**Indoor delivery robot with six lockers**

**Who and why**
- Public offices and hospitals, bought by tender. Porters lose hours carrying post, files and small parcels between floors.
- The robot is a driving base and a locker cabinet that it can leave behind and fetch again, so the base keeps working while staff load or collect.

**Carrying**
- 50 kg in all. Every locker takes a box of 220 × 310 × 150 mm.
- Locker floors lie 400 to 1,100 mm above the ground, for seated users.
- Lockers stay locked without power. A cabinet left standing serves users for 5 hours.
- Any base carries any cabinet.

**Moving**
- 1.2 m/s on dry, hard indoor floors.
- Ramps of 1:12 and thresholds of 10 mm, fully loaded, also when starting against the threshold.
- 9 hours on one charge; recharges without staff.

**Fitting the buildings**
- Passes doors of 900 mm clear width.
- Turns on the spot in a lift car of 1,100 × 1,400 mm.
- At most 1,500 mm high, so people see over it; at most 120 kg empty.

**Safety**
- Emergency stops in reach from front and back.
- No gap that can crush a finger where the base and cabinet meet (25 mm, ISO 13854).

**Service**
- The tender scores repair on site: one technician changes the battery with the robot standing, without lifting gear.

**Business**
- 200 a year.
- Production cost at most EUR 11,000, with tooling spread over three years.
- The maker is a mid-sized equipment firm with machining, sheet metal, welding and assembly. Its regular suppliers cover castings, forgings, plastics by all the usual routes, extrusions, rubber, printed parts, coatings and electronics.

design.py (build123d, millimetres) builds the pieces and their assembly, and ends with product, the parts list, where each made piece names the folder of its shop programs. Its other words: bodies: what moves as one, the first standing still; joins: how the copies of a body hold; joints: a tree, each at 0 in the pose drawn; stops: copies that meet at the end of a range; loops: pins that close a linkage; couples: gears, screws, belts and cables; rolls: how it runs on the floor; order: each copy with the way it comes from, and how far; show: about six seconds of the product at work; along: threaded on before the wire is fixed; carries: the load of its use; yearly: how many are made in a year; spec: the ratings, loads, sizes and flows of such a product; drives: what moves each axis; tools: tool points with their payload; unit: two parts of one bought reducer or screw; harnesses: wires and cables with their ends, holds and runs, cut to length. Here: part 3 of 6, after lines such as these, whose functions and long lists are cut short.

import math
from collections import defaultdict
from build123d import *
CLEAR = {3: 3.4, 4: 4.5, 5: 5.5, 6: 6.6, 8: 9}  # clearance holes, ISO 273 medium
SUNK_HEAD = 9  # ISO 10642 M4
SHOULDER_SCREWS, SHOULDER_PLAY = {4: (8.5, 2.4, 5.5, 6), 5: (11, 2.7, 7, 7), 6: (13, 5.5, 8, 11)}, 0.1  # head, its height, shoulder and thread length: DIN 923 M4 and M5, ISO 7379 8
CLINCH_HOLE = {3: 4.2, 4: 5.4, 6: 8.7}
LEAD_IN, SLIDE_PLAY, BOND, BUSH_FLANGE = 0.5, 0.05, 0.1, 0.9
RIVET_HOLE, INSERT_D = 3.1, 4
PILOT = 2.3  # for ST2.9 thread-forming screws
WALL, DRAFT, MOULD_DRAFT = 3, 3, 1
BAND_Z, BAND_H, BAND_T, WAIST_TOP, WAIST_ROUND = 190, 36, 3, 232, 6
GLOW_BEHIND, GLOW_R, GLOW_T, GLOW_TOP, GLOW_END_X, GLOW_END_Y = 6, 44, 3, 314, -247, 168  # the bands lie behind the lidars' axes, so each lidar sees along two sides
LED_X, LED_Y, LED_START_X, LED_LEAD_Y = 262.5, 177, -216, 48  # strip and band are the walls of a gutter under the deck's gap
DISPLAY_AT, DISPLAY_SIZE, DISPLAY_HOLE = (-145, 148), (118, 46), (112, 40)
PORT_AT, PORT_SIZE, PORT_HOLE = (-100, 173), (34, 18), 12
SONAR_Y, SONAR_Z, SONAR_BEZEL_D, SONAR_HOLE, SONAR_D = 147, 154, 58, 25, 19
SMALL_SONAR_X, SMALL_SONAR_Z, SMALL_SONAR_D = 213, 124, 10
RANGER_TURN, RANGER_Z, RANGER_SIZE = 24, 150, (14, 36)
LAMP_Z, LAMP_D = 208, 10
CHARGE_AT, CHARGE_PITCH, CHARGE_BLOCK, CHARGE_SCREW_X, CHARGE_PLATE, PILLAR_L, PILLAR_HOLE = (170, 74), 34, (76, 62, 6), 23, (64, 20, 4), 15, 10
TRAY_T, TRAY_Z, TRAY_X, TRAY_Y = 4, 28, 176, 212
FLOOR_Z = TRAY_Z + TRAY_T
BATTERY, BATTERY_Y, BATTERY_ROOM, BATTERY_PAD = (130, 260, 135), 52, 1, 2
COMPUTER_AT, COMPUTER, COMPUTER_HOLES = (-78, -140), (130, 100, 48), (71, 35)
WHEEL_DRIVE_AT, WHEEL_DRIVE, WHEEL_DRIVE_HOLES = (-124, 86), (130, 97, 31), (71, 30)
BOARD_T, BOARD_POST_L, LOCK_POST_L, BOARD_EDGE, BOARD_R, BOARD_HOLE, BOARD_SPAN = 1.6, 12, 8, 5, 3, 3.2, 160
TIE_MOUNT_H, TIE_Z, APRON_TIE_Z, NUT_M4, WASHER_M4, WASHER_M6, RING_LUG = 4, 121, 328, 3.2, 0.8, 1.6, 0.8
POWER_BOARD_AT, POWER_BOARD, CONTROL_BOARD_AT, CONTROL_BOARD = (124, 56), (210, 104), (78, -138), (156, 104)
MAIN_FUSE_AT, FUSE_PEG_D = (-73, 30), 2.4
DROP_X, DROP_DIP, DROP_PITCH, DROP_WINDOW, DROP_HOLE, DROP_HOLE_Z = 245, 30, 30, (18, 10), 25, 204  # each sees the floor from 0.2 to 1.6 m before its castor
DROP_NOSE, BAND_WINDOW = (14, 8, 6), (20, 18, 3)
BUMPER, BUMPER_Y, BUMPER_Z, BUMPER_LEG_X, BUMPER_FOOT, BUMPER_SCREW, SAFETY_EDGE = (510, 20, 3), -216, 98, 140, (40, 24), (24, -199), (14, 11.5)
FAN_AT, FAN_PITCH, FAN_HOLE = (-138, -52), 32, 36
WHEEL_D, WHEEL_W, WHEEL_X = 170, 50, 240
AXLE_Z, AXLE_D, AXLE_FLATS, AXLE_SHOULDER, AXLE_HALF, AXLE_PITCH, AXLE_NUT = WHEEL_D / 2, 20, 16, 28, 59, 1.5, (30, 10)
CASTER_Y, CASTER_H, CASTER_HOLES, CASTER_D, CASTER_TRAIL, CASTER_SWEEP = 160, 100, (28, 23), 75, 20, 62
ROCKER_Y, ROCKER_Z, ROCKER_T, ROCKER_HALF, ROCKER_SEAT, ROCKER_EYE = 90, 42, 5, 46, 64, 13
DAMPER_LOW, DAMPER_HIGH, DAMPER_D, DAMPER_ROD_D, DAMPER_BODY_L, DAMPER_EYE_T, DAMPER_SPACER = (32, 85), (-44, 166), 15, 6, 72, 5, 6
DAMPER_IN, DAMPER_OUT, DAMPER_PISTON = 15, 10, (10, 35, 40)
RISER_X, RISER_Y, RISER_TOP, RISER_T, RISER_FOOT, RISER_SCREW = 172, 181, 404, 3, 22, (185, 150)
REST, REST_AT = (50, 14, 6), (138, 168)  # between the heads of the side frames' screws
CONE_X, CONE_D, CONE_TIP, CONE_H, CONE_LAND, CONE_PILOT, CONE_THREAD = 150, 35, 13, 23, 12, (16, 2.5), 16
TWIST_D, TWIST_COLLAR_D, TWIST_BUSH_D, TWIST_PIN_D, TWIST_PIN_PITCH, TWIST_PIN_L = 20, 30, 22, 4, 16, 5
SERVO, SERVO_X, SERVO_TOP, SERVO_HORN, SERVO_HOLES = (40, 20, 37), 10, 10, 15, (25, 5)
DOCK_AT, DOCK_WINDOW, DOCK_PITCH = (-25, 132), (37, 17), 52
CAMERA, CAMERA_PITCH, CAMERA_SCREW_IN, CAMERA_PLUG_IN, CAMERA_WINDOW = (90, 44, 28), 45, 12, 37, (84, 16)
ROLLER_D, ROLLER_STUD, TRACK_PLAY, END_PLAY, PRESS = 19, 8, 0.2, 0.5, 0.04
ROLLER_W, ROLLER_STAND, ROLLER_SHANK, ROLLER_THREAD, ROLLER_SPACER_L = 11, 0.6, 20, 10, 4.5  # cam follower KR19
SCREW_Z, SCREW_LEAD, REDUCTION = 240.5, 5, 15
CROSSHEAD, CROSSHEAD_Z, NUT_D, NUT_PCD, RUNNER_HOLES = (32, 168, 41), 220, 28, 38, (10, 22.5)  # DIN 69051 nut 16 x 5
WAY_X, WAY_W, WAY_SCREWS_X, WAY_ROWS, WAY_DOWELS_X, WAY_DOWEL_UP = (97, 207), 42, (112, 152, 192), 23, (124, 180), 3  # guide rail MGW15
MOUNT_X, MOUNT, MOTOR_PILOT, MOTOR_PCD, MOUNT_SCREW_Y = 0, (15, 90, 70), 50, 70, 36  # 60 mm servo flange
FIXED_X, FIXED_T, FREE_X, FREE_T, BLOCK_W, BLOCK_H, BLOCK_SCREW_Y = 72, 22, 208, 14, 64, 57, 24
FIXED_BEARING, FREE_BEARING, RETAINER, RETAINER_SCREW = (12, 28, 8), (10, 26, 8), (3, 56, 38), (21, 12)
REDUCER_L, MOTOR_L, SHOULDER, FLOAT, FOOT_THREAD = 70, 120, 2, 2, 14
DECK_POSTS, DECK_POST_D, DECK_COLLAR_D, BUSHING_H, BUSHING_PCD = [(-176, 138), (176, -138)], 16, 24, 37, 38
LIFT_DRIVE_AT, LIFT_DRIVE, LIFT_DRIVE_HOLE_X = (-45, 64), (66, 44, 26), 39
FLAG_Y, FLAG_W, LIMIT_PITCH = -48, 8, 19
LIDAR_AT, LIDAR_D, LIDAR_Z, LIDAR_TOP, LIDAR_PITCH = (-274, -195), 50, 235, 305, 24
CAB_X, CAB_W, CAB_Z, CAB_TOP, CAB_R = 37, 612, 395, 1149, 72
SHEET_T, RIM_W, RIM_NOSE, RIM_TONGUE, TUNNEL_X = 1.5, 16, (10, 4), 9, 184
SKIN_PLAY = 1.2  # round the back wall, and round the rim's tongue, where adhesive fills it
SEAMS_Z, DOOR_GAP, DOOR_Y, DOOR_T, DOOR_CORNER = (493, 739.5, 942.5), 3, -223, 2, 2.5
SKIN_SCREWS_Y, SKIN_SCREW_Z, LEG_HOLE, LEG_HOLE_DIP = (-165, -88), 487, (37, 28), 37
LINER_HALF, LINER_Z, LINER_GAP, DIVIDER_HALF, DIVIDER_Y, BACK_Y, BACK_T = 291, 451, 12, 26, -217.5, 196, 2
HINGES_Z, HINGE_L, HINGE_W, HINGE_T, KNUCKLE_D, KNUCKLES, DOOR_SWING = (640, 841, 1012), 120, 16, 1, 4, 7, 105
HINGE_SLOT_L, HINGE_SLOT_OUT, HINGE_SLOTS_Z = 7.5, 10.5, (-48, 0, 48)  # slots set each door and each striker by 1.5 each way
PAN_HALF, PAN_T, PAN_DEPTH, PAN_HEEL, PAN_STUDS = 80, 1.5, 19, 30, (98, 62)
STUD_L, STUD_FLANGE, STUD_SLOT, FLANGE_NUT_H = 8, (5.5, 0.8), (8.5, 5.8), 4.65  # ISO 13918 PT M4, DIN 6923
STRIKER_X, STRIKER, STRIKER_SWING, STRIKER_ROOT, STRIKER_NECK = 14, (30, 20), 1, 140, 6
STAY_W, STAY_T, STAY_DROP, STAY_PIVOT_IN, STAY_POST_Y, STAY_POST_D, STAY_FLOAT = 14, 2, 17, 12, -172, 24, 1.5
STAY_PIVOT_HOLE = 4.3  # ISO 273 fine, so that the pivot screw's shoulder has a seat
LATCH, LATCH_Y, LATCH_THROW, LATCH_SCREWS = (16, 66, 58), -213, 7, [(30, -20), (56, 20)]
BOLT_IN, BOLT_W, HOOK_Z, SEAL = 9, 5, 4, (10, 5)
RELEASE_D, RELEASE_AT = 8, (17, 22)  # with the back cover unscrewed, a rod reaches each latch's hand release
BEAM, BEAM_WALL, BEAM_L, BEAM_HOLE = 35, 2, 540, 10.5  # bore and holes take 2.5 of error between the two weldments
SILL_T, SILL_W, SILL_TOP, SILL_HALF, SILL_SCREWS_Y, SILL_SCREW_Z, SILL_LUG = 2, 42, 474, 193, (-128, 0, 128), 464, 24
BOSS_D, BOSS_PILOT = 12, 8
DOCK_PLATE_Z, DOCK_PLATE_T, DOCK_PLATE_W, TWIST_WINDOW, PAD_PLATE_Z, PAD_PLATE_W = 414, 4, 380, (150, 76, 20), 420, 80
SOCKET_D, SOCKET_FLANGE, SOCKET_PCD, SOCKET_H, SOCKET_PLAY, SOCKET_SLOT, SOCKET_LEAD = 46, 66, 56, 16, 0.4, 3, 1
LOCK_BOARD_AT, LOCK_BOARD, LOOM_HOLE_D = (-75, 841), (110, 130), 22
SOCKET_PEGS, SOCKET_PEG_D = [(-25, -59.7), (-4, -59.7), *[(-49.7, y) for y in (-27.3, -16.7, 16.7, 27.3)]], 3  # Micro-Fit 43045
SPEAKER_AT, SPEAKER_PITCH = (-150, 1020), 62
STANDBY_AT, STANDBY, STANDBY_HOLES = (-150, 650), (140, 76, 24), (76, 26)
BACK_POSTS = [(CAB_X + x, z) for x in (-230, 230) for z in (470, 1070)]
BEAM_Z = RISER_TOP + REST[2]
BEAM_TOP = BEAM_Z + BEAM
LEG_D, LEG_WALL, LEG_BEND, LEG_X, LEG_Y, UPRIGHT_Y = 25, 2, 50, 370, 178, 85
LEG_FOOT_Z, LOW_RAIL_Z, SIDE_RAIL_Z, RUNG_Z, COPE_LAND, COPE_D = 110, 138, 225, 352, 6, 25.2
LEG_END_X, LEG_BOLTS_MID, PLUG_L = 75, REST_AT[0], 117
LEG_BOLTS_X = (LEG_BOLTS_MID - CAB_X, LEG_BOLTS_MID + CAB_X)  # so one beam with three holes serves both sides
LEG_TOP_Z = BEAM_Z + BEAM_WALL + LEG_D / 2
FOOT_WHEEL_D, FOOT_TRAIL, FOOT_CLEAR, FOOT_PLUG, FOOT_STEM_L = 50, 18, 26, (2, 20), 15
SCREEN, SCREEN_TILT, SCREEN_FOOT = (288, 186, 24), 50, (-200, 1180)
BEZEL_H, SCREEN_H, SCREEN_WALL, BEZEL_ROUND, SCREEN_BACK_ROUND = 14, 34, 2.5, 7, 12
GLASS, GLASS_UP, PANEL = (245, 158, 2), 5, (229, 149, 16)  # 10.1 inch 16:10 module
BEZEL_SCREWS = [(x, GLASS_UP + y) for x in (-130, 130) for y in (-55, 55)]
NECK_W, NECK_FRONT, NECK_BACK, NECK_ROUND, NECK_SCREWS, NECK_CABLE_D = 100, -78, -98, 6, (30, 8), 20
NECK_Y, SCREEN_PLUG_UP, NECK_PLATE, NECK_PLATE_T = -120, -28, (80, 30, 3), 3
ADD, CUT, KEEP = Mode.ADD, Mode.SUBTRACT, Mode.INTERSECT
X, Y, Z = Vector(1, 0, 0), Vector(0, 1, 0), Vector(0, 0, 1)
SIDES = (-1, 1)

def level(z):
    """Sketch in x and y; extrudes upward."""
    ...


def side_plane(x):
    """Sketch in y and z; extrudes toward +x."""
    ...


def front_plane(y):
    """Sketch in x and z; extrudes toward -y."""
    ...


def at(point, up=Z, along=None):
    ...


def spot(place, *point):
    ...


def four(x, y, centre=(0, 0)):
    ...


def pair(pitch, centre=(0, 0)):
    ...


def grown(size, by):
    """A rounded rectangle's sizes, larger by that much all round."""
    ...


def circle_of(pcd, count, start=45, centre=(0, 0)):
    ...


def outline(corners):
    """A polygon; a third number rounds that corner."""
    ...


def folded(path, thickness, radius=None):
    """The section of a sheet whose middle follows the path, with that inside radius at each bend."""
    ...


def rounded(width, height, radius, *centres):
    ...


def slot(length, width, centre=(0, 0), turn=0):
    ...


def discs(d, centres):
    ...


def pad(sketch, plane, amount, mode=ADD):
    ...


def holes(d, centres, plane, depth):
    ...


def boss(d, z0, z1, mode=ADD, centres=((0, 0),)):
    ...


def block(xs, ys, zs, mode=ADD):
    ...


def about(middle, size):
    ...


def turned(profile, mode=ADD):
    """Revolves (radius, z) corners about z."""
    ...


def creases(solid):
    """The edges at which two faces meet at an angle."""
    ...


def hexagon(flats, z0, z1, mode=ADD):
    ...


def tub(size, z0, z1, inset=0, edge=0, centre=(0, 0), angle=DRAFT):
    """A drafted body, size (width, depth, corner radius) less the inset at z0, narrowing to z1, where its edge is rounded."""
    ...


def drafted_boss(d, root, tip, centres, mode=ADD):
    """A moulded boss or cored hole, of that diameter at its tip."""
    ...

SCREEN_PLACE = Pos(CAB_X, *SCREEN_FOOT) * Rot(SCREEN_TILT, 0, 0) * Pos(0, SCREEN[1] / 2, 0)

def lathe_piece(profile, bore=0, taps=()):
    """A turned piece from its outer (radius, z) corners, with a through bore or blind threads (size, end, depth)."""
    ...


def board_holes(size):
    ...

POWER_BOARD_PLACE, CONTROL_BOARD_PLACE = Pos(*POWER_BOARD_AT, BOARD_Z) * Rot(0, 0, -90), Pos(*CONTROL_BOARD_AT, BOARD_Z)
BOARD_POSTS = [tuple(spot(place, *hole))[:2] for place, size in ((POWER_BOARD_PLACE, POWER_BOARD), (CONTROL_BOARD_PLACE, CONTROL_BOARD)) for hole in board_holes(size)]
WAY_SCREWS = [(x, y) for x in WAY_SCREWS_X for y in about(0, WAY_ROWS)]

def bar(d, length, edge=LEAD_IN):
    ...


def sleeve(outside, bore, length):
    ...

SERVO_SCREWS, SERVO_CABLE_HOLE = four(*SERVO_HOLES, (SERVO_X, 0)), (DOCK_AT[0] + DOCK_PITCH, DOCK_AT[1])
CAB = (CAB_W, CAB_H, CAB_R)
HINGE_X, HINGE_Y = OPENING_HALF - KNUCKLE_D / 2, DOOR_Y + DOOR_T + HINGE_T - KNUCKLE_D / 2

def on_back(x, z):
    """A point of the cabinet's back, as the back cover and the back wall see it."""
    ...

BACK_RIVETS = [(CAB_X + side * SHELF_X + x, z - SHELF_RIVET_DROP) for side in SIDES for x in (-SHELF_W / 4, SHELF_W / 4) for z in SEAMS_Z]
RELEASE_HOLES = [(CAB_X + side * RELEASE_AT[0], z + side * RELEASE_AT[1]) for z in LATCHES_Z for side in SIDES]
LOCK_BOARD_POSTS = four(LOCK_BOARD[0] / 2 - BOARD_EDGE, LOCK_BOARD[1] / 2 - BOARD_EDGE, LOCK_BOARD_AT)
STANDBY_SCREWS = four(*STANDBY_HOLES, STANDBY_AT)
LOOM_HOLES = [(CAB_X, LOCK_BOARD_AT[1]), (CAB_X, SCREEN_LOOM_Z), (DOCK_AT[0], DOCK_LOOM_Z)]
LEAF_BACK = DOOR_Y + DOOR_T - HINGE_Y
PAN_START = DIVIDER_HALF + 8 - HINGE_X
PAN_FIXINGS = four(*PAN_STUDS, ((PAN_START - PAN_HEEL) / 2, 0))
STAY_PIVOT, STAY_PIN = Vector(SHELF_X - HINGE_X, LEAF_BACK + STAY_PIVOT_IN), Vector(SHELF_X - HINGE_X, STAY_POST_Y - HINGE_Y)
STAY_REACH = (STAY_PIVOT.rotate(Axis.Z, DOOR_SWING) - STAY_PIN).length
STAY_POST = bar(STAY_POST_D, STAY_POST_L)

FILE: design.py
def make_back_wall():
    with BuildPart() as part:
        pad(rounded(*grown(CAB, -SHEET_T - SKIN_PLAY)), level(0), BACK_T)
        for d, centres in ((RIVET_HOLE, BACK_RIVETS), (CLINCH_HOLE[4], BACK_POSTS + STANDBY_SCREWS), (CLINCH_HOLE[3], LOCK_BOARD_POSTS + pair(SPEAKER_PITCH, SPEAKER_AT)),
                           (LOOM_HOLE_D, LOOM_HOLES), (RELEASE_D, RELEASE_HOLES)):
            holes(d, [on_back(*p) for p in centres], level(0), BACK_T)
    return part.part


def make_door_pan():
    """About the right door's hinge axis: a channel that stiffens the leaf and carries the stay, with the striker hook bent from its free end."""
    t, web, free = PAN_T, LEAF_BACK + PAN_T / 2, STRIKER_X + STRIKER_SWING - HINGE_X
    (reach, height), edge = STRIKER, PAN_HALF - PAN_T / 2
    tip = LEAF_BACK + reach
    flare = [(PAN_START, STRIKER_ROOT / 2), (free + STRIKER_NECK, height / 2)]
    with BuildPart() as part:
        pad(folded([(LEAF_BACK + PAN_DEPTH, -edge), (web, -edge), (web, edge), (LEAF_BACK + PAN_DEPTH, edge)], t), side_plane(PAN_START), -PAN_HEEL - PAN_START)
        fillet(part.edges().filter_by(Axis.Z).group_by(Axis.Y)[-1], 8)
        pad(folded([(PAN_START + 1, web), (free, web), (free, tip)], t), level(-height / 2), height)
        pad(outline(flare + [(x, -z) for x, z in flare[::-1]]), front_plane(LEAF_BACK), -t)
        holes(STAY_PIVOT_HOLE, [tuple(STAY_PIVOT)[:2]], level(-PAN_HALF), 2 * PAN_HALF)
        for centre in PAN_FIXINGS:
            pad(slot(*STUD_SLOT, centre), front_plane(LEAF_BACK), -t, CUT)
        block(about(free, t), [y - HINGE_Y for y in about(LATCH_Y + BOLT_IN, BOLT_W + 1)], (HOOK_Z, height / 2), CUT)
        pad(outline([(tip - 8, height / 2), (tip, HOOK_Z - 1), (tip, height / 2)]), side_plane(free - t / 2), t, CUT)
    return part.part


def make_door_stay():
    """It runs just under the locker's ceiling; its slot ends the door's swing."""
    pin = SHOULDER_SCREWS[4][2]
    start, end = (STAY_PIN - STAY_PIVOT).length - 2 * pin, STAY_REACH + pin / 2
    with BuildPart() as part:
        pad(slot(STAY_REACH + STAY_W + 2, STAY_W, (0, STAY_REACH / 2 + 1), 90), level(0), STAY_T)
        pad(slot(end - start, pin + 0.3, (0, (start + end) / 2), 90), level(0), STAY_T, CUT)
        holes(pin + 0.2, [(0, 0)], level(0), STAY_T)
    return part.part


def make_stay_post():
    return lathe_piece(STAY_POST, 4)


def make_door_seal():
    """Open-cell foam of 0.02 MPa at most, drawn at its free thickness; a shut door squeezes it by 30 %, with under 20 N."""
    with BuildPart() as part:
        block(about(0, SEAL[0]), (SEAMS_Z[0] + 2, CAB_TOP - RIM_W - DOOR_GAP), (0, SEAL[1]))
    return part.part


BEAM_HOLES_X = sorted({x + side * CAB_X for x in LEG_BOLTS_X for side in SIDES})


def make_floor_beam():
    with BuildPart() as part:
        pad(rounded(BEAM, BEAM, 2 * BEAM_WALL), side_plane(-BEAM_L / 2), BEAM_L)
        pad(rounded(*grown((BEAM, BEAM, 2 * BEAM_WALL), -BEAM_WALL)), side_plane(-BEAM_L / 2), BEAM_L, CUT)
        holes(BEAM_HOLE, [(x, 0) for x in BEAM_HOLES_X], level(0), -BEAM)
    return part.part


SILL_X = LINER_HALF + SHEET_T


def make_sill():
    t = SILL_T
    with BuildPart() as part:
        pad(folded([(SILL_X + t - SILL_W, BEAM_TOP + t / 2), (SILL_X + t / 2, BEAM_TOP + t / 2), (SILL_X + t / 2, SILL_TOP)], t), front_plane(SILL_HALF), 2 * SILL_HALF)
        pad(rounded(SILL_LUG, 2 * SILL_LUG, 6, *[(y, SKIN_SCREW_Z - SILL_LUG / 2) for y in SKIN_SCREWS_Y]), side_plane(SILL_X), t)
        holes(CLEAR[4], [(y, SILL_SCREW_Z) for y in SILL_SCREWS_Y], side_plane(SILL_X), t)
        holes(BOSS_PILOT + 0.2, [(y, SKIN_SCREW_Z) for y in SKIN_SCREWS_Y], side_plane(SILL_X), t)
    return part.part


BOSS_L = LINER_GAP - SILL_T
SKIN_BOSS = [(BOSS_PILOT / 2 - 0.3, -1.5), (BOSS_PILOT / 2, -1.2), (BOSS_PILOT / 2, 0), (BOSS_D / 2, 0), (BOSS_D / 2, BOSS_L - LEAD_IN), (BOSS_D / 2 - LEAD_IN, BOSS_L)]


def make_skin_boss():
    return lathe_piece(SKIN_BOSS, 5)


SOCKET_SCREWS = circle_of(SOCKET_PCD, 4)
DOCK_SCREWS = [(side * CONE_X + x, y) for side in SIDES for x, y in SOCKET_SCREWS]


def make_dock_plate():
    with BuildPart() as part:
        block(about(0, DOCK_PLATE_W), about(0, 2 * UPRIGHT_Y - BEAM), (0, DOCK_PLATE_T))
        holes(SOCKET_D + 0.3, pair(2 * CONE_X), level(0), DOCK_PLATE_T)
        holes(4, DOCK_SCREWS, level(0), DOCK_PLATE_T)
        pad(rounded(*TWIST_WINDOW), level(0), DOCK_PLATE_T, CUT)
    return part.part


def make_contact_plate():
    with BuildPart() as part:
        block(about(DOCK_AT[0], PAD_PLATE_W), (UPRIGHT_Y + BEAM / 2, LEG_Y - BEAM / 2), (0, DOCK_PLATE_T))
        pad(rounded(*DOCK_WINDOW, 2, DOCK_AT), level(0), DOCK_PLATE_T, CUT)
        holes(3, pair(DOCK_PITCH, DOCK_AT), level(0), DOCK_PLATE_T)
    return part.part


SOCKET_FOOT = DOCK_PLATE_Z + DOCK_PLATE_T - BEAM_Z
SOCKET = [(SOCKET_D / 2 - LEAD_IN, 0), (SOCKET_D / 2, LEAD_IN), (SOCKET_D / 2, SOCKET_FOOT), (SOCKET_FLANGE / 2, SOCKET_FOOT), (SOCKET_FLANGE / 2, SOCKET_H - 1), (SOCKET_FLANGE / 2 - 1, SOCKET_H)]
SOCKET_BORE = CONE_D + SOCKET_PLAY


def socket_slot():
    return slot(SOCKET_BORE + SOCKET_SLOT, SOCKET_BORE)


def cone_socket(bore):
    with BuildPart() as part:
        add(lathe_piece(SOCKET))
        pad(bore, level(0), SOCKET_H, CUT)
        chamfer(part.faces().sort_by(Axis.Z)[0].inner_wires()[0].edges(), SOCKET_LEAD)
        holes(CLEAR[4], SOCKET_SCREWS, level(SOCKET_FOOT), SOCKET_H)
    return part.part


def make_cone_socket():
    return cone_socket(discs(SOCKET_BORE, [(0, 0)]))


def make_slotted_socket():
    """It sets only the cabinet's heading, so any base fits any cabinet."""
    return cone_socket(socket_slot())


# ---------------------------------------------------------------- side frames

def leg_tube(path, copes):
    """Tube along a path in x and z; each cope is the (point, direction) of the tube that it meets."""
    points = [Vector(x, 0, z) for x, z in path]
    with BuildPart() as part:
        with BuildLine() as line:
            FilletPolyline(*points, radius=LEG_BEND) if len(points) > 2 else Line(*points)
        with BuildSketch(Plane(points[0], z_dir=points[1] - points[0])):
            Circle(LEG_D / 2)
            Circle(LEG_D / 2 - LEG_WALL, mode=CUT)
        sweep(path=line.wire())
        for point, way in copes:
            holes(COPE_D, [(0, 0)], Plane(point, z_dir=way).offset(-LEG_D), 2 * LEG_D)
    return part.part


def upright(foot_z, copes=()):
    with BuildPart() as part:
        add(leg_tube([(LEG_X, foot_z), (LEG_X, LEG_TOP_Z), (LEG_END_X, LEG_TOP_Z)], copes))
        holes(CLEAR[8], [(x, 0) for x in LEG_BOLTS_X], level(LEG_TOP_Z), -LEG_D)
    return part.part


def make_leg():
    return upright(LEG_FOOT_Z)


def make_upright():
    return upright(SIDE_RAIL_Z + COPE_LAND, [((LEG_X, 0, SIDE_RAIL_Z), Y)])


def make_side_rail():
    return leg_tube([(COPE_LAND, 0), (2 * LEG_Y, 0), (2 * LEG_Y, LEG_FOOT_Z - SIDE_RAIL_Z)], [((0, 0, 0), Z)])


def rung(span):
    return leg_tube([(COPE_LAND, 0), (span - COPE_LAND, 0)], [((0, 0, 0), Z), ((span, 0, 0), Z)])


def make_rung():
    return rung(LEG_Y - UPRIGHT_Y)


def make_low_rail():
    return rung(2 * LEG_Y)


LEG_BORE = LEG_D - 2 * LEG_WALL
PLUG_D, NUT_BAR_D = LEG_BORE - 0.3, LEG_BORE - 1
CASTER_PLUG = [(LEG_D / 2 - LEAD_IN, -FOOT_PLUG[0]), (LEG_D / 2, LEAD_IN - FOOT_PLUG[0]), (LEG_D / 2, 0), (PLUG_D / 2, 0), (PLUG_D / 2, FOOT_PLUG[1] - 1), (PLUG_D / 2 - 1, FOOT_PLUG[1])]


def make_leg_plug():
    with BuildPart() as part:
        boss(NUT_BAR_D, 0, PLUG_L)
        holes(8, [(0, x - LEG_END_X) for x in LEG_BOLTS_X], side_plane(-LEG_D), 2 * LEG_D)
    return part.part


def make_caster_plug():
    return lathe_piece(CASTER_PLUG, 10)


# ---------------------------------------------------------------- screen

def bezel_body(inset=0):
    """With the step that the glass lies in."""
    with BuildPart() as body:
        add(tub(SCREEN, -BEZEL_H, -inset, inset, BEZEL_ROUND - inset))
        add(tub(grown((GLASS[0] + 1, GLASS[1] + 1, 3.5), inset), -inset, -GLASS[2] - inset, centre=(0, GLASS_UP)), mode=CUT)
    return body.part


def make_screen_bezel():
    ledge = -GLASS[2] - SCREEN_WALL
    with BuildPart() as part:
        add(bezel_body())
        add(bezel_body(SCREEN_WALL), mode=CUT)
        pad(rounded(PANEL[0] + 1, PANEL[1] + 1, 3.5, (0, GLASS_UP)), level(0), -BEZEL_H, CUT)
        drafted_boss(6, -SCREEN_WALL, -BEZEL_H, BEZEL_SCREWS)
        drafted_boss(PILOT - 0.2, -BEZEL_H, ledge, BEZEL_SCREWS, CUT)
    return part.part


NECK_FOOT = Plane(SCREEN_PLACE.inverse() * Pos(CAB_X, NECK_Y, CAB_TOP))

def screen_back_body(inset=0):
    """The tray behind the panel, with four screw pockets and the neck, whose foot lies level on the roof."""
    with BuildPart() as body:
        add(tub((NECK_W, SCREEN[1], 2 * NECK_ROUND), 2 * NECK_ROUND - SCREEN_H, -NECK_W, inset, centre=(0, NECK_FRONT + SCREEN[1] / 2), angle=2 * MOULD_DRAFT))
        split(bisect_by=NECK_FOOT.offset(inset))
        split(bisect_by=Plane(SCREEN_PLACE.inverse() * front_plane(NECK_BACK - inset).location))
        fillet([e for e in creases(body.part) if (e @ 0.5).Z < NECK_ROUND - SCREEN_H], NECK_ROUND - inset)
        add(tub(SCREEN, -BEZEL_H, inset - SCREEN_H, inset, SCREEN_BACK_ROUND - inset))
        drafted_boss(6.5 + 1.4 * inset, -SCREEN_H, inset - WALL - BEZEL_H, BEZEL_SCREWS, CUT)
    return body.part


def screen_back_moulding():
    with BuildPart() as part:
        add(screen_back_body())
        add(screen_back_body(WALL), mode=CUT)
        holes(3.2, BEZEL_SCREWS, level(-BEZEL_H), -WALL)
    return part.part


def make_screen_back():
    with BuildPart() as part:
        add(screen_back_moulding())
        holes(CLEAR[5], four(*NECK_SCREWS), NECK_FOOT, WALL)
        holes(NECK_CABLE_D, [(0, 0)], NECK_FOOT, WALL)
    return part.part


# ---------------------------------------------------------------- standard parts

CAP_HEADS = {3: (5.5, 2.5), 4: (7, 3), 5: (8.5, 4), 6: (10, 5), 8: (13, 6)}
BUTTON_HEADS = {3: (5.7, 1.65, 2), 4: (7.6, 2.2, 2.5), 5: (9.5, 2.75, 3), 6: (10.5, 3.3, 4), 8: (14, 4.4, 5)}


def shank(d, length):
    return [(0, -length), (0.39 * d, -length), (d / 2, 0.11 * d - length), (d / 2, 0)]


def make_cap_screw(d, length):
    head, key = CAP_HEADS[d]
    with BuildPart() as part:
        turned([*shank(d, length), (head / 2, 0), (head / 2, 0.9 * d), (0.45 * head, d), (0, d)])
        hexagon(key, 0.45 * d, d, CUT)
    return part.part


def make_button_screw(d, length):
    head, high, key = BUTTON_HEADS[d]
    with BuildPart() as part:
        turned([*shank(d, length), (head / 2, 0), (head / 2, 0.15 * high), (0.45 * head, 0.4 * high), (0.2 * head, high), (0, high)])
        hexagon(key, 0.4 * high, high, CUT)
    return part.part


def make_sunk_screw(length):
    d, head = 4, SUNK_HEAD
    with BuildPart() as part:
        turned([*shank(d, length)[:-1], (d / 2, (d - head) / 2), (head / 2, 0), (0, 0)])
        hexagon(BUTTON_HEADS[d][2], -0.45 * d, 0, CUT)
    return part.part


def make_shoulder_screw(d, length):
    """The shoulder stands on z = 0."""
    (head, high, shoulder, thread), neck = SHOULDER_SCREWS[d], length + SHOULDER_PLAY
    with BuildPart() as part:
        turned([*shank(d, thread), (shoulder / 2, 0), (shoulder / 2, neck), (head / 2, neck), (head / 2, neck + high, 0.4), (0, neck + high)])
        if d < 6:
            block(about(0, head), about(0, d / 4), (neck + high / 2, neck + high), CUT)
        else:
            hexagon(4, neck + high / 2, neck + high, CUT)
    return part.part


STUD_TIP = [(2, STUD_L - 0.45), (1.55, STUD_L)]


def make_clinch_stud():
    return lathe_piece([(2, 0), *STUD_TIP])


def make_weld_stud():
    flange, thick = STUD_FLANGE
    return lathe_piece([(flange / 2, 0), (flange / 2, thick), (2, thick), *STUD_TIP])


def make_tapping_screw():
    with BuildPart() as part:
        turned([(0, -9.5), (0.3, -9.5), (1.45, -7.2), (1.45, 0), (2.75, 0), (2.75, 1.4), (1.8, 2.4), (0, 2.4)])
    return part.part


def make_nut(d, flats, high):
    with BuildPart() as part:
        hexagon(flats, 0, high)
        turned([(d / 2, 0), (flats / 2 - 0.5, 0), (flats, high / 2), (flats / 2 - 0.5, high), (d / 2, high)], KEEP)
    return part.part


def make_flange_nut():
    with BuildPart() as part:
        add(make_nut(4, 7, FLANGE_NUT_H))
        turned([(2, 0), (5, 0), (5, 0.8), (2, 2)])
    return part.part


def make_shaft_nut():
    with BuildPart() as part:
        add(sleeve(21, 12, 7.6))
        with PolarLocations(10.5, 4):
            Box(3, 3, 16, mode=CUT)
    return part.part


def make_clinch_nut(d):
    body, high = {3: (6.3, 1.5), 4: (7.9, 2), 6: (11, 4)}[d]
    return lathe_piece([(CLINCH_HOLE[d] / 2, -0.9), (CLINCH_HOLE[d] / 2, 0), (body / 2, 0), (body / 2, high)], d)


def make_standoff(length):
    return sleeve(CLINCH_HOLE[3], 3, length)


def make_spacer(length, stud):
    with BuildPart() as part:
        hexagon(8, 0, length)
        boss(4, -stud, 0)
        boss(4, length - 10, length, CUT)
    return part.part


def make_rivet(grip):
    return lathe_piece([(1.6, -grip - 1.5), (2.4, -grip), (1.5, -grip), (1.5, 0), (2.6, 0), (1.6, 1.5)])


def make_clip(groove, outside, thick):
    with BuildPart() as part:
        add(sleeve(outside, groove, thick))
        block((0, outside), about(0, 0.8 * groove), (0, thick), CUT)
    return part.part


def make_flanged_bush(bore, outside, length, flange):
    return lathe_piece([(outside / 2, -length), (outside / 2, 0), (flange / 2, 0), (flange / 2, BUSH_FLANGE)], bore + 0.03)


def make_bearing_ring(size, outer):
    bore, outside, width = size
    race = bore + 0.32 * (outside - bore)
    return sleeve(outside, race + 0.06, width) if outer else sleeve(race, bore, width)


def make_grommet(panel, hole=LOOM_HOLE_D):
    r = hole / 2
    return lathe_piece([(r - 1, -3), (r + 1, -1), (r + 1, 0), (r, 0), (r, panel), (r + 2, panel), (r + 2, panel + 2), (r, panel + 3)], hole - 6)


def make_dowel(d, length):
    return lathe_piece(bar(d, length, 0.1 * d))


def make_pillar():
    with BuildPart() as part:
        hexagon(8, 0, PILLAR_L)
        boss(4, 0, PILLAR_L, CUT)
    return part.part


def make_nut_plate():
    return lathe_piece([(9, 0), (9, 1.2), (4, 1.2), (4, 5)], 4)


def make_tie_mount():
    with BuildPart() as part:
        pad(rounded(13, 13, 1.5), level(0), 1.5)
        block(about(0, 6), about(0, 6), (1.5, TIE_MOUNT_H))
        block(about(0, 3), about(0, 6), (1.5, 2.8), CUT)
    return part.part


def make_rest_pad():
    with BuildPart() as part:
        pad(rounded(*REST[:2], 4), level(0), REST[2])
    return part.part


# ---------------------------------------------------------------- bought units, to their catalogue sizes

PLUG_ROOM = {"XT60": (14, 6.6, 8), "XT30": (10.6, 5.6, 6), "MR30": (12, 6, 6), "RJ45": (12, 7, 13), "USB-A": (13, 6, 12), "USB-C": (9, 3.5, 6.5),
             "JST XH 3": (10.2, 6, 5), "JST XH 4": (12.7, 6, 5), "JST XH 6": (17.7, 6, 5), "Micro-Fit 2x1": (4.3, 7.3, 6), "Micro-Fit 2x2": (7.3, 7.3, 6),
             "Micro-Fit 2x3": (10.3, 7.3, 6), "Micro-Fit 2x5": (16.3, 7.3, 6), "SPOX 3": (10.4, 4.6, 5),
             "JST PH 2": (6.2, 4.8, 4.5), "JST PH 3": (8.2, 4.8, 4.5), "JST PH 4": (10.2, 4.8, 4.5), "JST GH 3": (5.4, 4.5, 3), "JST GH 4": (6.6, 4.5, 3)}
BATTERY_PORTS = {name: (kind, (x, BATTERY[1] / 2, z), Y, Z) for name, kind, x, z in (("power", "XT60", 35, 85), ("bus", "JST XH 3", 45, 52), ("charger", "XT30", -40, 55))}
COMPUTER_PORTS = {name: (kind, (x, y, COMPUTER[2]), Z, X) for name, kind, x, y in (
    ("front lidar", "RJ45", -50, -28), ("rear lidar", "RJ45", 45, 35), ("mast camera", "USB-A", -50, 28), ("deck camera", "USB-A", -50, -3),
    ("power", "Micro-Fit 2x1", 45, -4), ("serial", "JST XH 3", 45, -30))}
AERIAL_JACKS = [(-12, -38), (16, -38)]  # SMA
WHEEL_DRIVE_PORTS = {name: (kind, (x, y, WHEEL_DRIVE[2]), Z, X) for name, kind, x, y in (
    ("power", "XT60", 14, 0), ("bus", "JST XH 6", 44, 0), ("phases -1", "MR30", -52, 26), ("sense -1", "Micro-Fit 2x5", -27, 26),
    ("phases 1", "MR30", -52, -26), ("sense 1", "Micro-Fit 2x5", -27, -26))}
LIFT_DRIVE_PORTS = {"power": ("XT30", (-LIFT_DRIVE[0] / 2, -10, 17), -X, Y), "bus": ("JST XH 3", (-LIFT_DRIVE[0] / 2, 6, 17), -X, Y),
                    "phases": ("MR30", (-10, -10, LIFT_DRIVE[2]), Z, Y), "sense": ("Micro-Fit 2x5", (15, 8, LIFT_DRIVE[2]), Z, Y)}
CAMERA_PORTS = {"usb": ("USB-C", (0, CAMERA_PLUG_IN, 0), -Z, X)}
DOCK_PORTS = {"loom": ("Micro-Fit 2x3", (0, 0, -14), -Z, X)}
SERVO_PORTS = {"servo": ("SPOX 3", (SERVO_X + SERVO[0] / 2, 0, SERVO_TOP - 3.2), X, Y)}
LATCH_PORTS = {"loom": ("JST XH 4", (DIVIDER_HALF - SHEET_T - LATCH[0] / 2, LATCH[1], -5), Y, Z)}
STANDBY_PORTS = {"loom": ("Micro-Fit 2x2", (-50, STANDBY[1] / 2, STANDBY[2] / 2), Y, X)}
DISPLAY_PORTS = {"loom": ("JST XH 6", (0, SCREEN_PLUG_UP - GLASS_UP, -GLASS[2] - PANEL[2]), -Z, X)}
WAIST_PORTS = {name: {"loom": (kind, (x, 0, -depth), -Z, X)} for name, kind, x, depth in (
    ("Sonar", "JST PH 3", 0, 14), ("Small sonar", "JST GH 3", 0, 10), ("Corner lamp", "JST PH 2", 0, 13), ("Corner ranger", "JST GH 4", 0, 12), ("Service port", "JST GH 3", 0, 14),
    ("Status display", "JST PH 4", 40, 14), ("Stop button", "Micro-Fit 2x2", 0, 40), ("Start button", "JST PH 4", 0, 30), ("Brake release switch", "Micro-Fit 2x2", 0, 22))}
WAIST_PORTS["LED strip"] = {"loom": ("JST PH 2", (LED_X - 6, LED_LEAD_Y, WAIST_TOP + 6), -X, Y)}


def sockets(ports):
    for kind, point, out, row in ports.values():
        width, height, depth = PLUG_ROOM[kind]
        with Locations(at(point, out, row)):
            Box(width, height, 2 * depth, mode=CUT)


def cased_unit(size, feet, ports, fins=0):
    """A metal case on a flange with screw holes."""
    with BuildPart() as part:
        pad(rounded(size[0], size[1], 3), level(0), size[2])
        pad(rounded(2 * abs(feet[0][0]) + 10, size[1], 3), level(0), 2)
        holes(CLEAR[4], feet, level(0), 2)
        for k in range(fins):
            block(about(0, size[0]), (-size[1] / 2, 3 - size[1] / 2), about(8 + 6 * k, 3), CUT)
        sockets(ports)
    return part.part


def make_computer():
    with BuildPart() as part:
        add(cased_unit(COMPUTER, four(*COMPUTER_HOLES), COMPUTER_PORTS, 6))
        boss(8, COMPUTER[2], COMPUTER[2] + 2, centres=AERIAL_JACKS)
    return part.part


def make_standby_pack():
    return cased_unit(STANDBY, four(*STANDBY_HOLES), STANDBY_PORTS)


def make_aerial():
    with BuildPart() as part:
        pad(rounded(70, 18, 3), level(0), 6)
    return part.part


def make_wheel_drive():
    return cased_unit(WHEEL_DRIVE, four(*WHEEL_DRIVE_HOLES), WHEEL_DRIVE_PORTS, 3)


def make_lift_drive():
    return cased_unit(LIFT_DRIVE, pair(2 * LIFT_DRIVE_HOLE_X), LIFT_DRIVE_PORTS)


def make_battery():
    """Handle, fuse and sockets are on the end behind the hatch."""
    end = front_plane(BATTERY[1] / 2)
    with BuildPart() as part:
        block(about(0, BATTERY[0]), about(0, BATTERY[1]), (0, BATTERY[2]))
        fillet(part.edges(), 4)
        pad(folded([(side * 45, BATTERY[1] / 2 + y) for side, y in ((-1, 0), (-1, 24), (1, 24), (1, 0))], 4), level(BATTERY[2] - 22), 12)
        pad(rounded(28, 12, 3, (-30, 85)), end, -8)
        sockets(BATTERY_PORTS)
    return part.part


def make_hub_stator():
    """Through axle, stator, brake and encoder; z points outward."""
    shoulder = ROCKER_HALF - ROCKER_T
    half = [(60, 14), (AXLE_SHOULDER / 2, 14), (AXLE_SHOULDER / 2, shoulder), (AXLE_D / 2, shoulder), (AXLE_D / 2, AXLE_HALF - 1), (AXLE_D / 2 - 1, AXLE_HALF)]
    with BuildPart() as part:
        add(lathe_piece([(r, -z) for r, z in half[::-1]] + half))
        for side, end in four(1, 1):
            block((side * AXLE_FLATS / 2, side * AXLE_D), about(0, AXLE_D), (end * shoulder, end * AXLE_HALF), CUT)
    return part.part


def make_hub_wheel():
    half, bore = WHEEL_W / 2, AXLE_SHOULDER / 2 + 0.03
    side = [(WHEEL_D / 2, half, 10), (66, half), (64, half - 3), (36, half - 3), (30, half + 2), (bore, half + 2), (bore, 14.1), (61, 14.1)]
    with BuildPart() as part:
        turned(side + [(c[0], -c[1], *c[2:]) for c in side[::-1]])
    return part.part


DAMPER_L = math.dist(DAMPER_LOW, DAMPER_HIGH)


def damper_eye(x):
    pad(slot(24, 14, (x + math.copysign(5, DAMPER_L / 2 - x), 0)), level(-DAMPER_EYE_T / 2), DAMPER_EYE_T)
    boss(SHOULDER_SCREWS[6][2] + SLIDE_PLAY, -DAMPER_EYE_T, DAMPER_EYE_T, CUT, [(x, 0)])


def make_damper_body():
    """Its eye is at the origin, and x runs toward the rod's."""
    d, start, end = DAMPER_PISTON
    with BuildPart() as part:
        damper_eye(0)
        pad(discs(DAMPER_D, [(0, 0)]), side_plane(DAMPER_BODY_L), 14 - DAMPER_BODY_L)
        holes(d + SLIDE_PLAY, [(0, 0)], side_plane(start - DAMPER_IN), end - start + DAMPER_IN + DAMPER_OUT)
        holes(DAMPER_ROD_D + SLIDE_PLAY, [(0, 0)], side_plane(end), DAMPER_BODY_L)
    return part.part


def make_damper_rod():
    d, start, end = DAMPER_PISTON
    with BuildPart() as part:
        damper_eye(DAMPER_L)
        pad(discs(DAMPER_ROD_D, [(0, 0)]), side_plane(end), DAMPER_L - 14 - end)
        pad(discs(d, [(0, 0)]), side_plane(start), end - start)
    return part.part


def swivel(race_d):
    turned([(0, -3), (0, -16), (8, -16), (8, -13.1), (6, -13.1), (6, -8), (race_d / 2, -8), (race_d / 2, -5), (race_d / 2 - 4, -3)])


def make_caster_plate():
    with BuildPart() as part:
        pad(rounded(72, 62, 6), level(-3), 3)
        holes(CLEAR[6], four(*CASTER_HOLES), level(0), -3)
        swivel(46)
    return part.part


def make_caster_stem():
    with BuildPart() as part:
        boss(10, 0, FOOT_STEM_L)
        hexagon(17, -4, 0)
        swivel(28)
    return part.part


def caster_fork(race_d, trail, drop, gap):
    """The wheel trails toward +y."""
    with BuildPart() as part:
        cheek = outline([(-race_d / 3, -10), (trail - 13, -drop - 9, 6), (trail + 11, -drop - 9, 6), (race_d / 2, -10)])
        for side in SIDES:
            pad(cheek, side_plane(side * gap / 2), side * 2.5)
        boss(race_d, -13, -8.05)
        block(about(0, gap + 5), (-race_d / 3, race_d / 2), (-13, -10))
        boss(12.1, -13, -8, CUT)
        pad(discs(8, [(trail, -drop)]), side_plane(-gap / 2 - 5), gap + 10)
    return part.part


def caster_wheel(d, width):
    half, r = width / 2, d / 2
    with BuildPart() as part:
        side = [(4.04, half + 0.8), (8, half + 0.8), (9, half - 3), (r - 9, half - 3), (r - 8, half), (r, half, 6)]
        turned([(c[0], -c[1], *c[2:]) for c in side] + side[::-1])
    return part.part


CASTER_DROP = CASTER_H - CASTER_D / 2
FOOT_Z = LEG_FOOT_Z - FOOT_PLUG[0]
FOOT_DROP = FOOT_Z - FOOT_CLEAR - FOOT_WHEEL_D / 2


def make_caster_fork():
    return caster_fork(46, CASTER_TRAIL, CASTER_DROP, 28)


def make_caster_wheel():
    return caster_wheel(CASTER_D, 26)


def make_foot_fork():
    """Its brake pedal stays inside the wheel's swivel circle, clear of the skirt."""
    with BuildPart() as part:
        add(caster_fork(32, FOOT_TRAIL, FOOT_DROP, 24))
        block(about(0, 27), (10, 40), (-25, -21))
    return part.part


def make_foot_wheel():
    return caster_wheel(FOOT_WHEEL_D, 22)


def make_lift_motor():
    """Its flange is at z = 0, with stator, brake and encoder behind it."""
    with BuildPart() as part:
        pad(rounded(60, 60, 6), level(-8), 8)
        pad(rounded(60, 60, 28), level(-MOTOR_L), MOTOR_L)
        boss(MOTOR_PILOT - 0.04, 0, 3)
        holes(CLEAR[5], circle_of(MOTOR_PCD, 4), level(0), -8)
        turned([(0, -101), (4.03, -101), (4.03, -60.1), (14.5, -60.1), (14.5, -14.9), (4.03, -14.9), (4.03, 3), (0, 3)], CUT)
    return part.part


def make_lift_rotor():
    return lathe_piece([(4, -100), (4, -60), (14, -60), (14, -15), (4, -15), (4, 24)])


INPUT_CLAMPS, COUPLING_CLAMPS, CLAMP_SEAT = [(8, -51)], [(10.5, 30), (10.5, 54)], 4


def clamping_hubs(screws):
    """Slits a hub and seats a screw across the slit at each (x, z)."""
    for x, z in screws:
        block((0, 2 * x), about(0, 1), about(z, 24), CUT)
    holes(3, screws, front_plane(0), 15)
    holes(CLEAR[3], screws, front_plane(0), -CLAMP_SEAT)
    holes(6, screws, front_plane(CLAMP_SEAT), -15)


def make_reducer_case():
    with BuildPart() as part:
        for z in (-14, -REDUCER_L):
            pad(rounded(60, 60, 6), level(z), 14)
        boss(58, -REDUCER_L, 0)
        boss(MOTOR_PILOT - 0.04, 0, 3)
        holes(5, circle_of(MOTOR_PCD, 4), level(0), -14)
        holes(5, circle_of(MOTOR_PCD, 4), level(-REDUCER_L), 14)
        turned([(0, -REDUCER_L), (MOTOR_PILOT / 2, -REDUCER_L), (MOTOR_PILOT / 2, -66), (6, -66), (6, -62.1), (13.03, -62.1), (13.03, -39.9), (5, -39.9), (5, -36.1), (22.03, -36.1), (22.03, -11.9),
                (7.03, -11.9), (7.03, 3), (0, 3)], CUT)
        holes(7, INPUT_CLAMPS, front_plane(0), -30)
    return part.part


def make_reducer_input():
    with BuildPart() as part:
        turned([(4, -62), (13, -62), (13, -40), (4, -40), (4, -24), (0, -24), (0, -45), (4, -45)])
        clamping_hubs(INPUT_CLAMPS)
    return part.part


def make_reducer_output():
    with BuildPart() as part:
        turned([(4.2, -36), (22, -36), (22, -12), (7, -12), (7, 38), (0, 38), (0, -23), (4.2, -23)])
    return part.part


def make_coupling():
    with BuildPart() as part:
        turned([(7, 24), (15, 24), (15, 60), (5, 60), (5, 42), (7, 42)])
        clamping_hubs(COUPLING_CLAMPS)
    return part.part


SCREW_FROM = FIXED_X + 2 * FIXED_BEARING[2]


def make_ball_screw():
    return lathe_piece([(5, 45), (5, 62), (6, 62), (6, SCREW_FROM), (8, SCREW_FROM), (8, FREE_X - 2), (7, FREE_X - 2), (7, FREE_X), (5, FREE_X), (5, FREE_X + 12)])


def make_ball_nut():
    half = CROSSHEAD[0] / 2
    with BuildPart() as part:
        boss(48, half, half + 10)
        block(about(0, 48), about(0, 40), (half, half + 10), KEEP)
        boss(NUT_D - 0.04, -half, half)
        boss(16.06, -half, half + 10, CUT)
        holes(CLEAR[5], circle_of(NUT_PCD, 4), level(half), 10)
    return part.part


def way_section(play=0):
    edge = WAY_W / 2 + play
    half = [(edge, -play), (edge, 4 + play), (edge - 1.5, 5.5), (edge, 7 - play), (edge, 9.5 + play)]
    return outline(half + [(-y, z) for y, z in half[::-1]])


def make_guide_rail():
    with BuildPart() as part:
        pad(way_section(), side_plane(WAY_X[0]), WAY_X[1] - WAY_X[0])
        holes(CLEAR[4], WAY_SCREWS, level(0), 10)
        holes(8, WAY_SCREWS, level(5), 5)
    return part.part


def make_guide_runner():
    with BuildPart() as part:
        block(about(0, 55), about(0, 60), (3.4, 16))
        pad(way_section(0.03), side_plane(-30), 60, CUT)
        holes(4, four(*RUNNER_HOLES), level(16), -5.5)
    return part.part


def make_follower_stud():
    """z = 0 is the arm's face; the ring runs above it."""
    low, high = ROLLER_STAND - 0.05, ROLLER_STAND + ROLLER_W + 0.05
    return lathe_piece([(4, -ROLLER_SHANK), (4, 0), (7.5, 0), (7.5, low), (5, low), (5, high), (7.5, high), (7.5, low + high)])


def make_follower_ring():
    return sleeve(ROLLER_D, 10.05, ROLLER_W)


def make_linear_bushing():
    with BuildPart() as part:
        pad(rounded(37, 37, 4), level(0), 6)
        boss(28, 0, BUSHING_H)
        boss(DECK_POST_D + 0.01, 0, BUSHING_H, CUT)
        holes(CLEAR[4], circle_of(BUSHING_PCD, 4), level(0), 6)
    return part.part


def make_limit_switch():
    with BuildPart() as part:
        block(about(0, 7), about(0, 25.4), (0, 3))
        block(about(0, 7), about(0, 12.6), (0, 12))
        block(about(0, 7), about(0, 5), (4, 12), CUT)
        holes(3.2, [(0, side * LIMIT_PITCH / 2) for side in SIDES], level(0), 3)
    return part.part


def make_lidar():
    """It hangs head down from z = 0."""
    r, low = LIDAR_D / 2, LIDAR_Z - LIDAR_TOP
    with BuildPart() as part:
        turned([(0, low), (r - 2, low, 5), (r - 1, low + 42), (r, low + 42), (r, 0, 2), (0, 0)])
        holes(3, pair(LIDAR_PITCH), level(0), -7)
    return part.part


def make_depth_camera():
    """It looks toward -y from y = 0."""
    width, depth, height = CAMERA
    with BuildPart() as part:
        pad(rounded(width, height, 8, (0, height / 2)), front_plane(depth), depth)
        holes(9, [(x, height / 2) for x in (-30, -14, 12, 30)], front_plane(0), -1)
        for z, way in ((0, 1), (height, -1)):
            holes(3, pair(CAMERA_PITCH, (0, CAMERA_SCREW_IN)), level(z), 6 * way)
        sockets(CAMERA_PORTS)
    return part.part


def make_drop_sensor():
    with BuildPart() as part:
        pad(slot(DROP_PITCH + 8, 8), level(0), 2)
        block(about(0, 22), about(0, 13), (0, 13))
        pad(rounded(*DROP_NOSE[:2], 2), level(0), -DROP_NOSE[2])
        holes(3.2, pair(DROP_PITCH), level(0), 2)
    return part.part


def make_sonar():
    with BuildPart() as part:
        add(lathe_piece([(SONAR_D / 2 - BOND, -14), (SONAR_D / 2 - BOND, 4), (SONAR_D / 2 + 1.5, 4), (SONAR_D / 2 + 1, 5)]))
        sockets(WAIST_PORTS["Sonar"])
    return part.part


def make_small_sonar():
    r = SMALL_SONAR_D / 2
    with BuildPart() as part:
        add(lathe_piece([(r - BOND, -10), (r - BOND, 0), (r + 1, 0), (r + 0.5, 1)]))
        sockets(WAIST_PORTS["Small sonar"])
    return part.part


def make_safety_edge():
    height, depth = SAFETY_EDGE
    with BuildPart() as part:
        pad(outline([(-height / 2, 0), (height / 2, 0), (height / 2, depth, 6), (-height / 2, depth, 6)]), side_plane(5 - BUMPER[0] / 2), BUMPER[0] - 10)
    return part.part


def make_servo_case():
    """Its ears lie on z = 0."""
    with BuildPart() as part:
        pad(rounded(*SERVO[:2], 2, (SERVO_X, 0)), level(SERVO_TOP), -SERVO[2])
        pad(rounded(2 * SERVO_HOLES[0] + 7, SERVO[1] - 1, 2, (SERVO_X, 0)), level(0), 2)
        holes(CLEAR[3], SERVO_SCREWS, level(0), 2)
        turned([(0, 1.9), (6.1, 1.9), (6.1, 5.1), (3.03, 5.1), (3.03, SERVO_TOP), (0, SERVO_TOP)], CUT)
        sockets(SERVO_PORTS)
    return part.part


def make_servo_output():
    with BuildPart() as part:
        add(lathe_piece([(6, 2), (6, 5), (3, 5), (3, SERVO_TOP + 1), (12, SERVO_TOP + 1), (12, SERVO_HORN)]))
        boss(TWIST_PIN_D, SERVO_HORN, SERVO_HORN + TWIST_PIN_L, centres=pair(TWIST_PIN_PITCH))
    return part.part


def make_corner_lamp():
    with BuildPart() as part:
        add(lathe_piece([(7, -13), (7, -WALL - 0.5), (LAMP_D / 2 - BOND, -WALL - 0.5), (LAMP_D / 2 - BOND, -0.5)]))
        sockets(WAIST_PORTS["Corner lamp"])
    return part.part


def make_corner_ranger():
    with BuildPart() as part:
        pad(slot(*RANGER_SIZE[::-1], turn=90), level(0), 1.5)
        boss(PORT_HOLE - 2 * BOND, -12, 0)
        sockets(WAIST_PORTS["Corner ranger"])
    return part.part


def make_service_port():
    with BuildPart() as part:
        pad(rounded(*PORT_SIZE, 3), level(0), 2)
        boss(PORT_HOLE - 2 * BOND, -14, 0)
        sockets(WAIST_PORTS["Service port"])
    return part.part


def make_status_display():
    with BuildPart() as part:
        pad(rounded(*DISPLAY_SIZE, 4), level(0), 2)
        pad(rounded(DISPLAY_HOLE[0] - 0.4, DISPLAY_HOLE[1] - 0.4, 4), level(0), -14)
        block((-36, 52), about(0, 34), (1.5, 2), CUT)
        sockets(WAIST_PORTS["Status display"])
    return part.part


def make_stop_button():
    with BuildPart() as part:
        add(lathe_piece([(10, -40), (10, -16), (11, -16), (11, 0), (14, 0), (14, 3), (9, 3), (9, 8), (16, 8), (16, 13), (12, 16)]))
        turned([(4, 16), (5, 15), (7, 15), (8, 16)], CUT)
        sockets(WAIST_PORTS["Stop button"])
    return part.part


def make_start_button():
    with BuildPart() as part:
        add(lathe_piece([(8.5, -30), (8.5, -14), (9.5, -14), (9.5, 0), (11, 0), (10, 2), (7.5, 2), (7.5, 3)]))
        sockets(WAIST_PORTS["Start button"])
    return part.part


def make_rotary_switch():
    with BuildPart() as part:
        add(lathe_piece([(10.5, -28), (10.5, -12), (11, -12), (11, 0), (16, 0), (15, 3)]))
        block(about(0, 6), about(0, 24), (3, 10))
    return part.part


def make_key_switch():
    with BuildPart() as part:
        add(lathe_piece([(10.5, -22), (10.5, -12), (11, -12), (11, 0), (15, 0), (14, 3), (8, 3), (8, 6)]))
        block(about(0, 2), about(0, 8), (-8, 6), CUT)
        sockets(WAIST_PORTS["Brake release switch"])
    return part.part


def make_led_strip():
    """Side-emitting silicone strip behind the light band."""
    with BuildPart() as part:
        pad(folded([(LED_START_X, -LED_Y), (LED_X, -LED_Y), (LED_X, GLOW_END_Y - 4)], 4, GLOW_R - 8), level(WAIST_TOP), 12)
        block((LED_X - 6, LED_X), about(LED_LEAD_Y, 10), about(WAIST_TOP + 6, 8))
        sockets(WAIST_PORTS["LED strip"])
    return part.part


def make_fan():
    with BuildPart() as part:
        pad(rounded(40, 40, 4), level(0), 10)
        boss(37, 0, 10, CUT)
        boss(20, 0, 10)
        for turn in (0, 60, 120):
            pad(slot(39, 2, turn=turn), level(0), 2)
        holes(CLEAR[3], four(FAN_PITCH / 2, FAN_PITCH / 2), level(0), 10)
    return part.part


def dock_half(nose, pins):
    with BuildPart() as part:
        pad(rounded(DOCK_PITCH + 10, 24, 4), level(0), 2)
        pad(rounded(DOCK_WINDOW[0] - 1, DOCK_WINDOW[1] - 1, 2), level(-14), 14 + nose)
        if pins:
            boss(2.5, nose, nose + pins, centres=[(6 * k, 0) for k in range(-2, 3)])
        holes(CLEAR[3], pair(DOCK_PITCH), level(0), 2)
        sockets(DOCK_PORTS)
    return part.part


def make_dock_pins():
    return dock_half(9, PAD_PLATE_Z - RISER_TOP - 13)  # pressed in: the ground pin by 3, the pilot pin by 1.5, the others by 2


def make_dock_pads():
    return dock_half(4, 0)


def make_hinge_leaf(fixed):
    """A leaf of the right door's hinge with every second knuckle. The fixed one lies on the rim and holds the pin, the other lies behind the door."""
    r, pitch = KNUCKLE_D / 2, HINGE_L / KNUCKLES
    plane, way = (side_plane(r), 1) if fixed else (front_plane(r - HINGE_T), -1)
    with BuildSketch() as blank:
        with Locations((way * (HINGE_W + r + 0.2) / 2, 0)):
            Rectangle(HINGE_W - r - 0.2, HINGE_L)
        with Locations((way * r, 0)), GridLocations(0, 2 * pitch, 1, KNUCKLES // 2 + fixed):
            Rectangle(2 * r, pitch - 0.1)
        with Locations(*[(way * HINGE_SLOT_OUT, z) for z in HINGE_SLOTS_Z]):
            SlotOverall(*((HINGE_SLOT_L, CLEAR[4]) if fixed else STUD_SLOT), rotation=90 * fixed, mode=CUT)
    with BuildPart() as part:
        pad(blank.sketch, plane, -HINGE_T)
        for k in range(not fixed, KNUCKLES, 2):
            boss(KNUCKLE_D, *about((k - KNUCKLES // 2) * pitch, pitch - 0.1))
        boss(KNUCKLE_D - 2 * HINGE_T - SLIDE_PLAY * (1 + fixed), *about(0, HINGE_L - 0.1), ADD if fixed else CUT)
    return part.part


BOLT_H = 14


def make_latch():
    """The right door's; x runs from the cabinet's middle, y from the latch's mouth."""
    thick, length, height = LATCH
    wall = DIVIDER_HALF - SHEET_T
    with BuildPart() as part:
        block((wall - thick, wall), (0, length), about(0, height))
        block(about(STRIKER_X, 6), (0, 25), about(0, STRIKER[1] + 4), CUT)
        block(about(STRIKER_X, 9.1), about(BOLT_IN, BOLT_W + 0.1), (HOOK_Z + 0.5, HOOK_Z + 0.5 + BOLT_H + LATCH_THROW), CUT)
        holes(4, LATCH_SCREWS, side_plane(wall), -9)
        sockets(LATCH_PORTS)
    return part.part


def make_latch_bolt():
    with BuildPart() as part:
        block(about(STRIKER_X, 9), about(BOLT_IN, BOLT_W), (HOOK_Z + 0.5, HOOK_Z + 0.5 + BOLT_H))
    return part.part


def make_speaker():
    with BuildPart() as part:
        pad(slot(SPEAKER_PITCH + 9, 12), level(0), 2)
        turned([(0, 0), (26, 0), (26, 28), (23, 28), (8, 22), (0, 24)])
        holes(CLEAR[3], pair(SPEAKER_PITCH), level(0), 2)
    return part.part


def make_touch_screen():
    with BuildPart() as part:
        pad(rounded(*GLASS[:2], 3), level(0), -GLASS[2])
        pad(rounded(*PANEL[:2], 3), level(-GLASS[2]), -PANEL[2])
        block(about(0, 217), about(0, 136), (-0.3, 0), CUT)
        sockets(DISPLAY_PORTS)
    return part.part


def bare_board(size, peg_d=0, pegs=()):
    with BuildPart() as part:
        pad(rounded(*size, BOARD_R), level(0), BOARD_T)
        holes(BOARD_HOLE, board_holes(size), level(0), BOARD_T)
        if pegs:
            holes(peg_d, pegs, level(0), BOARD_T)
    return part.part


def make_power_board():
    return bare_board(POWER_BOARD, FUSE_PEG_D, [MAIN_FUSE_AT])


def make_control_board():
    return bare_board(CONTROL_BOARD)


def make_lock_board():
    return bare_board(LOCK_BOARD, SOCKET_PEG_D, SOCKET_PEGS)


# ---------------------------------------------------------------- where each copy sits, what joins it, and when it goes on

PLACES, BODIES, JOINS = defaultdict(list), defaultdict(list), []


def put(piece, body, *places):
    first = len(PLACES[piece]) + 1
    PLACES[piece] += places
    names = [f"{piece}-{first + k}" for k in range(len(places))]
    BODIES[body] += names
    return names


def place_of(name):
    piece, _, number = name.rpartition("-")
    return PLACES[piece][int(number) - 1]


def up(centres, z):
    return [Pos(x, y, z) for x, y in centres]


def down(centres, z):
    return [Pos(x, y, z) * Rot(180, 0, 0) for x, y in centres]


def way_of(place, way):
    return spot(place, *way) - place.position


def xyz(vector):
    return [round(v, 4) + 0 for v in vector]


def join(names, others, how):
    JOINS.extend([name, other, how] for name in names for other in others)
    return names


def step(names, way=Z, travel=60, **more):
    return [{"put": names, "from": xyz(way), "travel": travel, **more}]

def axial(names, travel=30, way=Z):
    """Copies that go in along an axis of their own, those of one direction in one step."""
    groups = defaultdict(list)
    for name in names:
        groups[tuple(xyz(way_of(place_of(name), way)))].append(name)
    return [s for direction, some in groups.items() for s in step(some, direction, travel)]


def aside(name, steps, way=Z, travel=200, **more):
    first = {"put": steps[0]["put"]} if "put" in steps[0] else steps[0]
    return [{"group": name, "steps": [first, *steps[1:]]}, *step(["@" + name], way, travel, **more)]


def along_screw(x):
    """On the ball screw's axis, z toward the free end and y up."""
    return at((x, 0, SCREW_Z), X, Y)


def across(x, y, z, way=1):
    return at((x, y, z), Y * way, X)


# Machine screws have a nylon locking patch

# Chassis tray and electrics
tray = put("Chassis tray", "base", Location())
board_posts = join(put("Standoff M3x12", "base", *up(BOARD_POSTS, TRAY_Z)), tray, "press")
ORDER = [{"put": tray}, *step(board_posts, -Z, 20)]
power_board, control_board = put("Power board", "base", POWER_BOARD_PLACE), put("Control board", "base", CONTROL_BOARD_PLACE)
computer = put("Navigation computer", "base", Pos(*COMPUTER_AT, FLOOR_Z))
wheel_drive = put("Wheel drive", "base", Pos(*WHEEL_DRIVE_AT, FLOOR_Z) * Rot(0, 0, 90))
fan = put("Fan", "base", Pos(*FAN_AT, FLOOR_Z))
cradle, bumper_bar = put("Battery cradle", "base", Location()), put("Bumper bar", "base", Location())
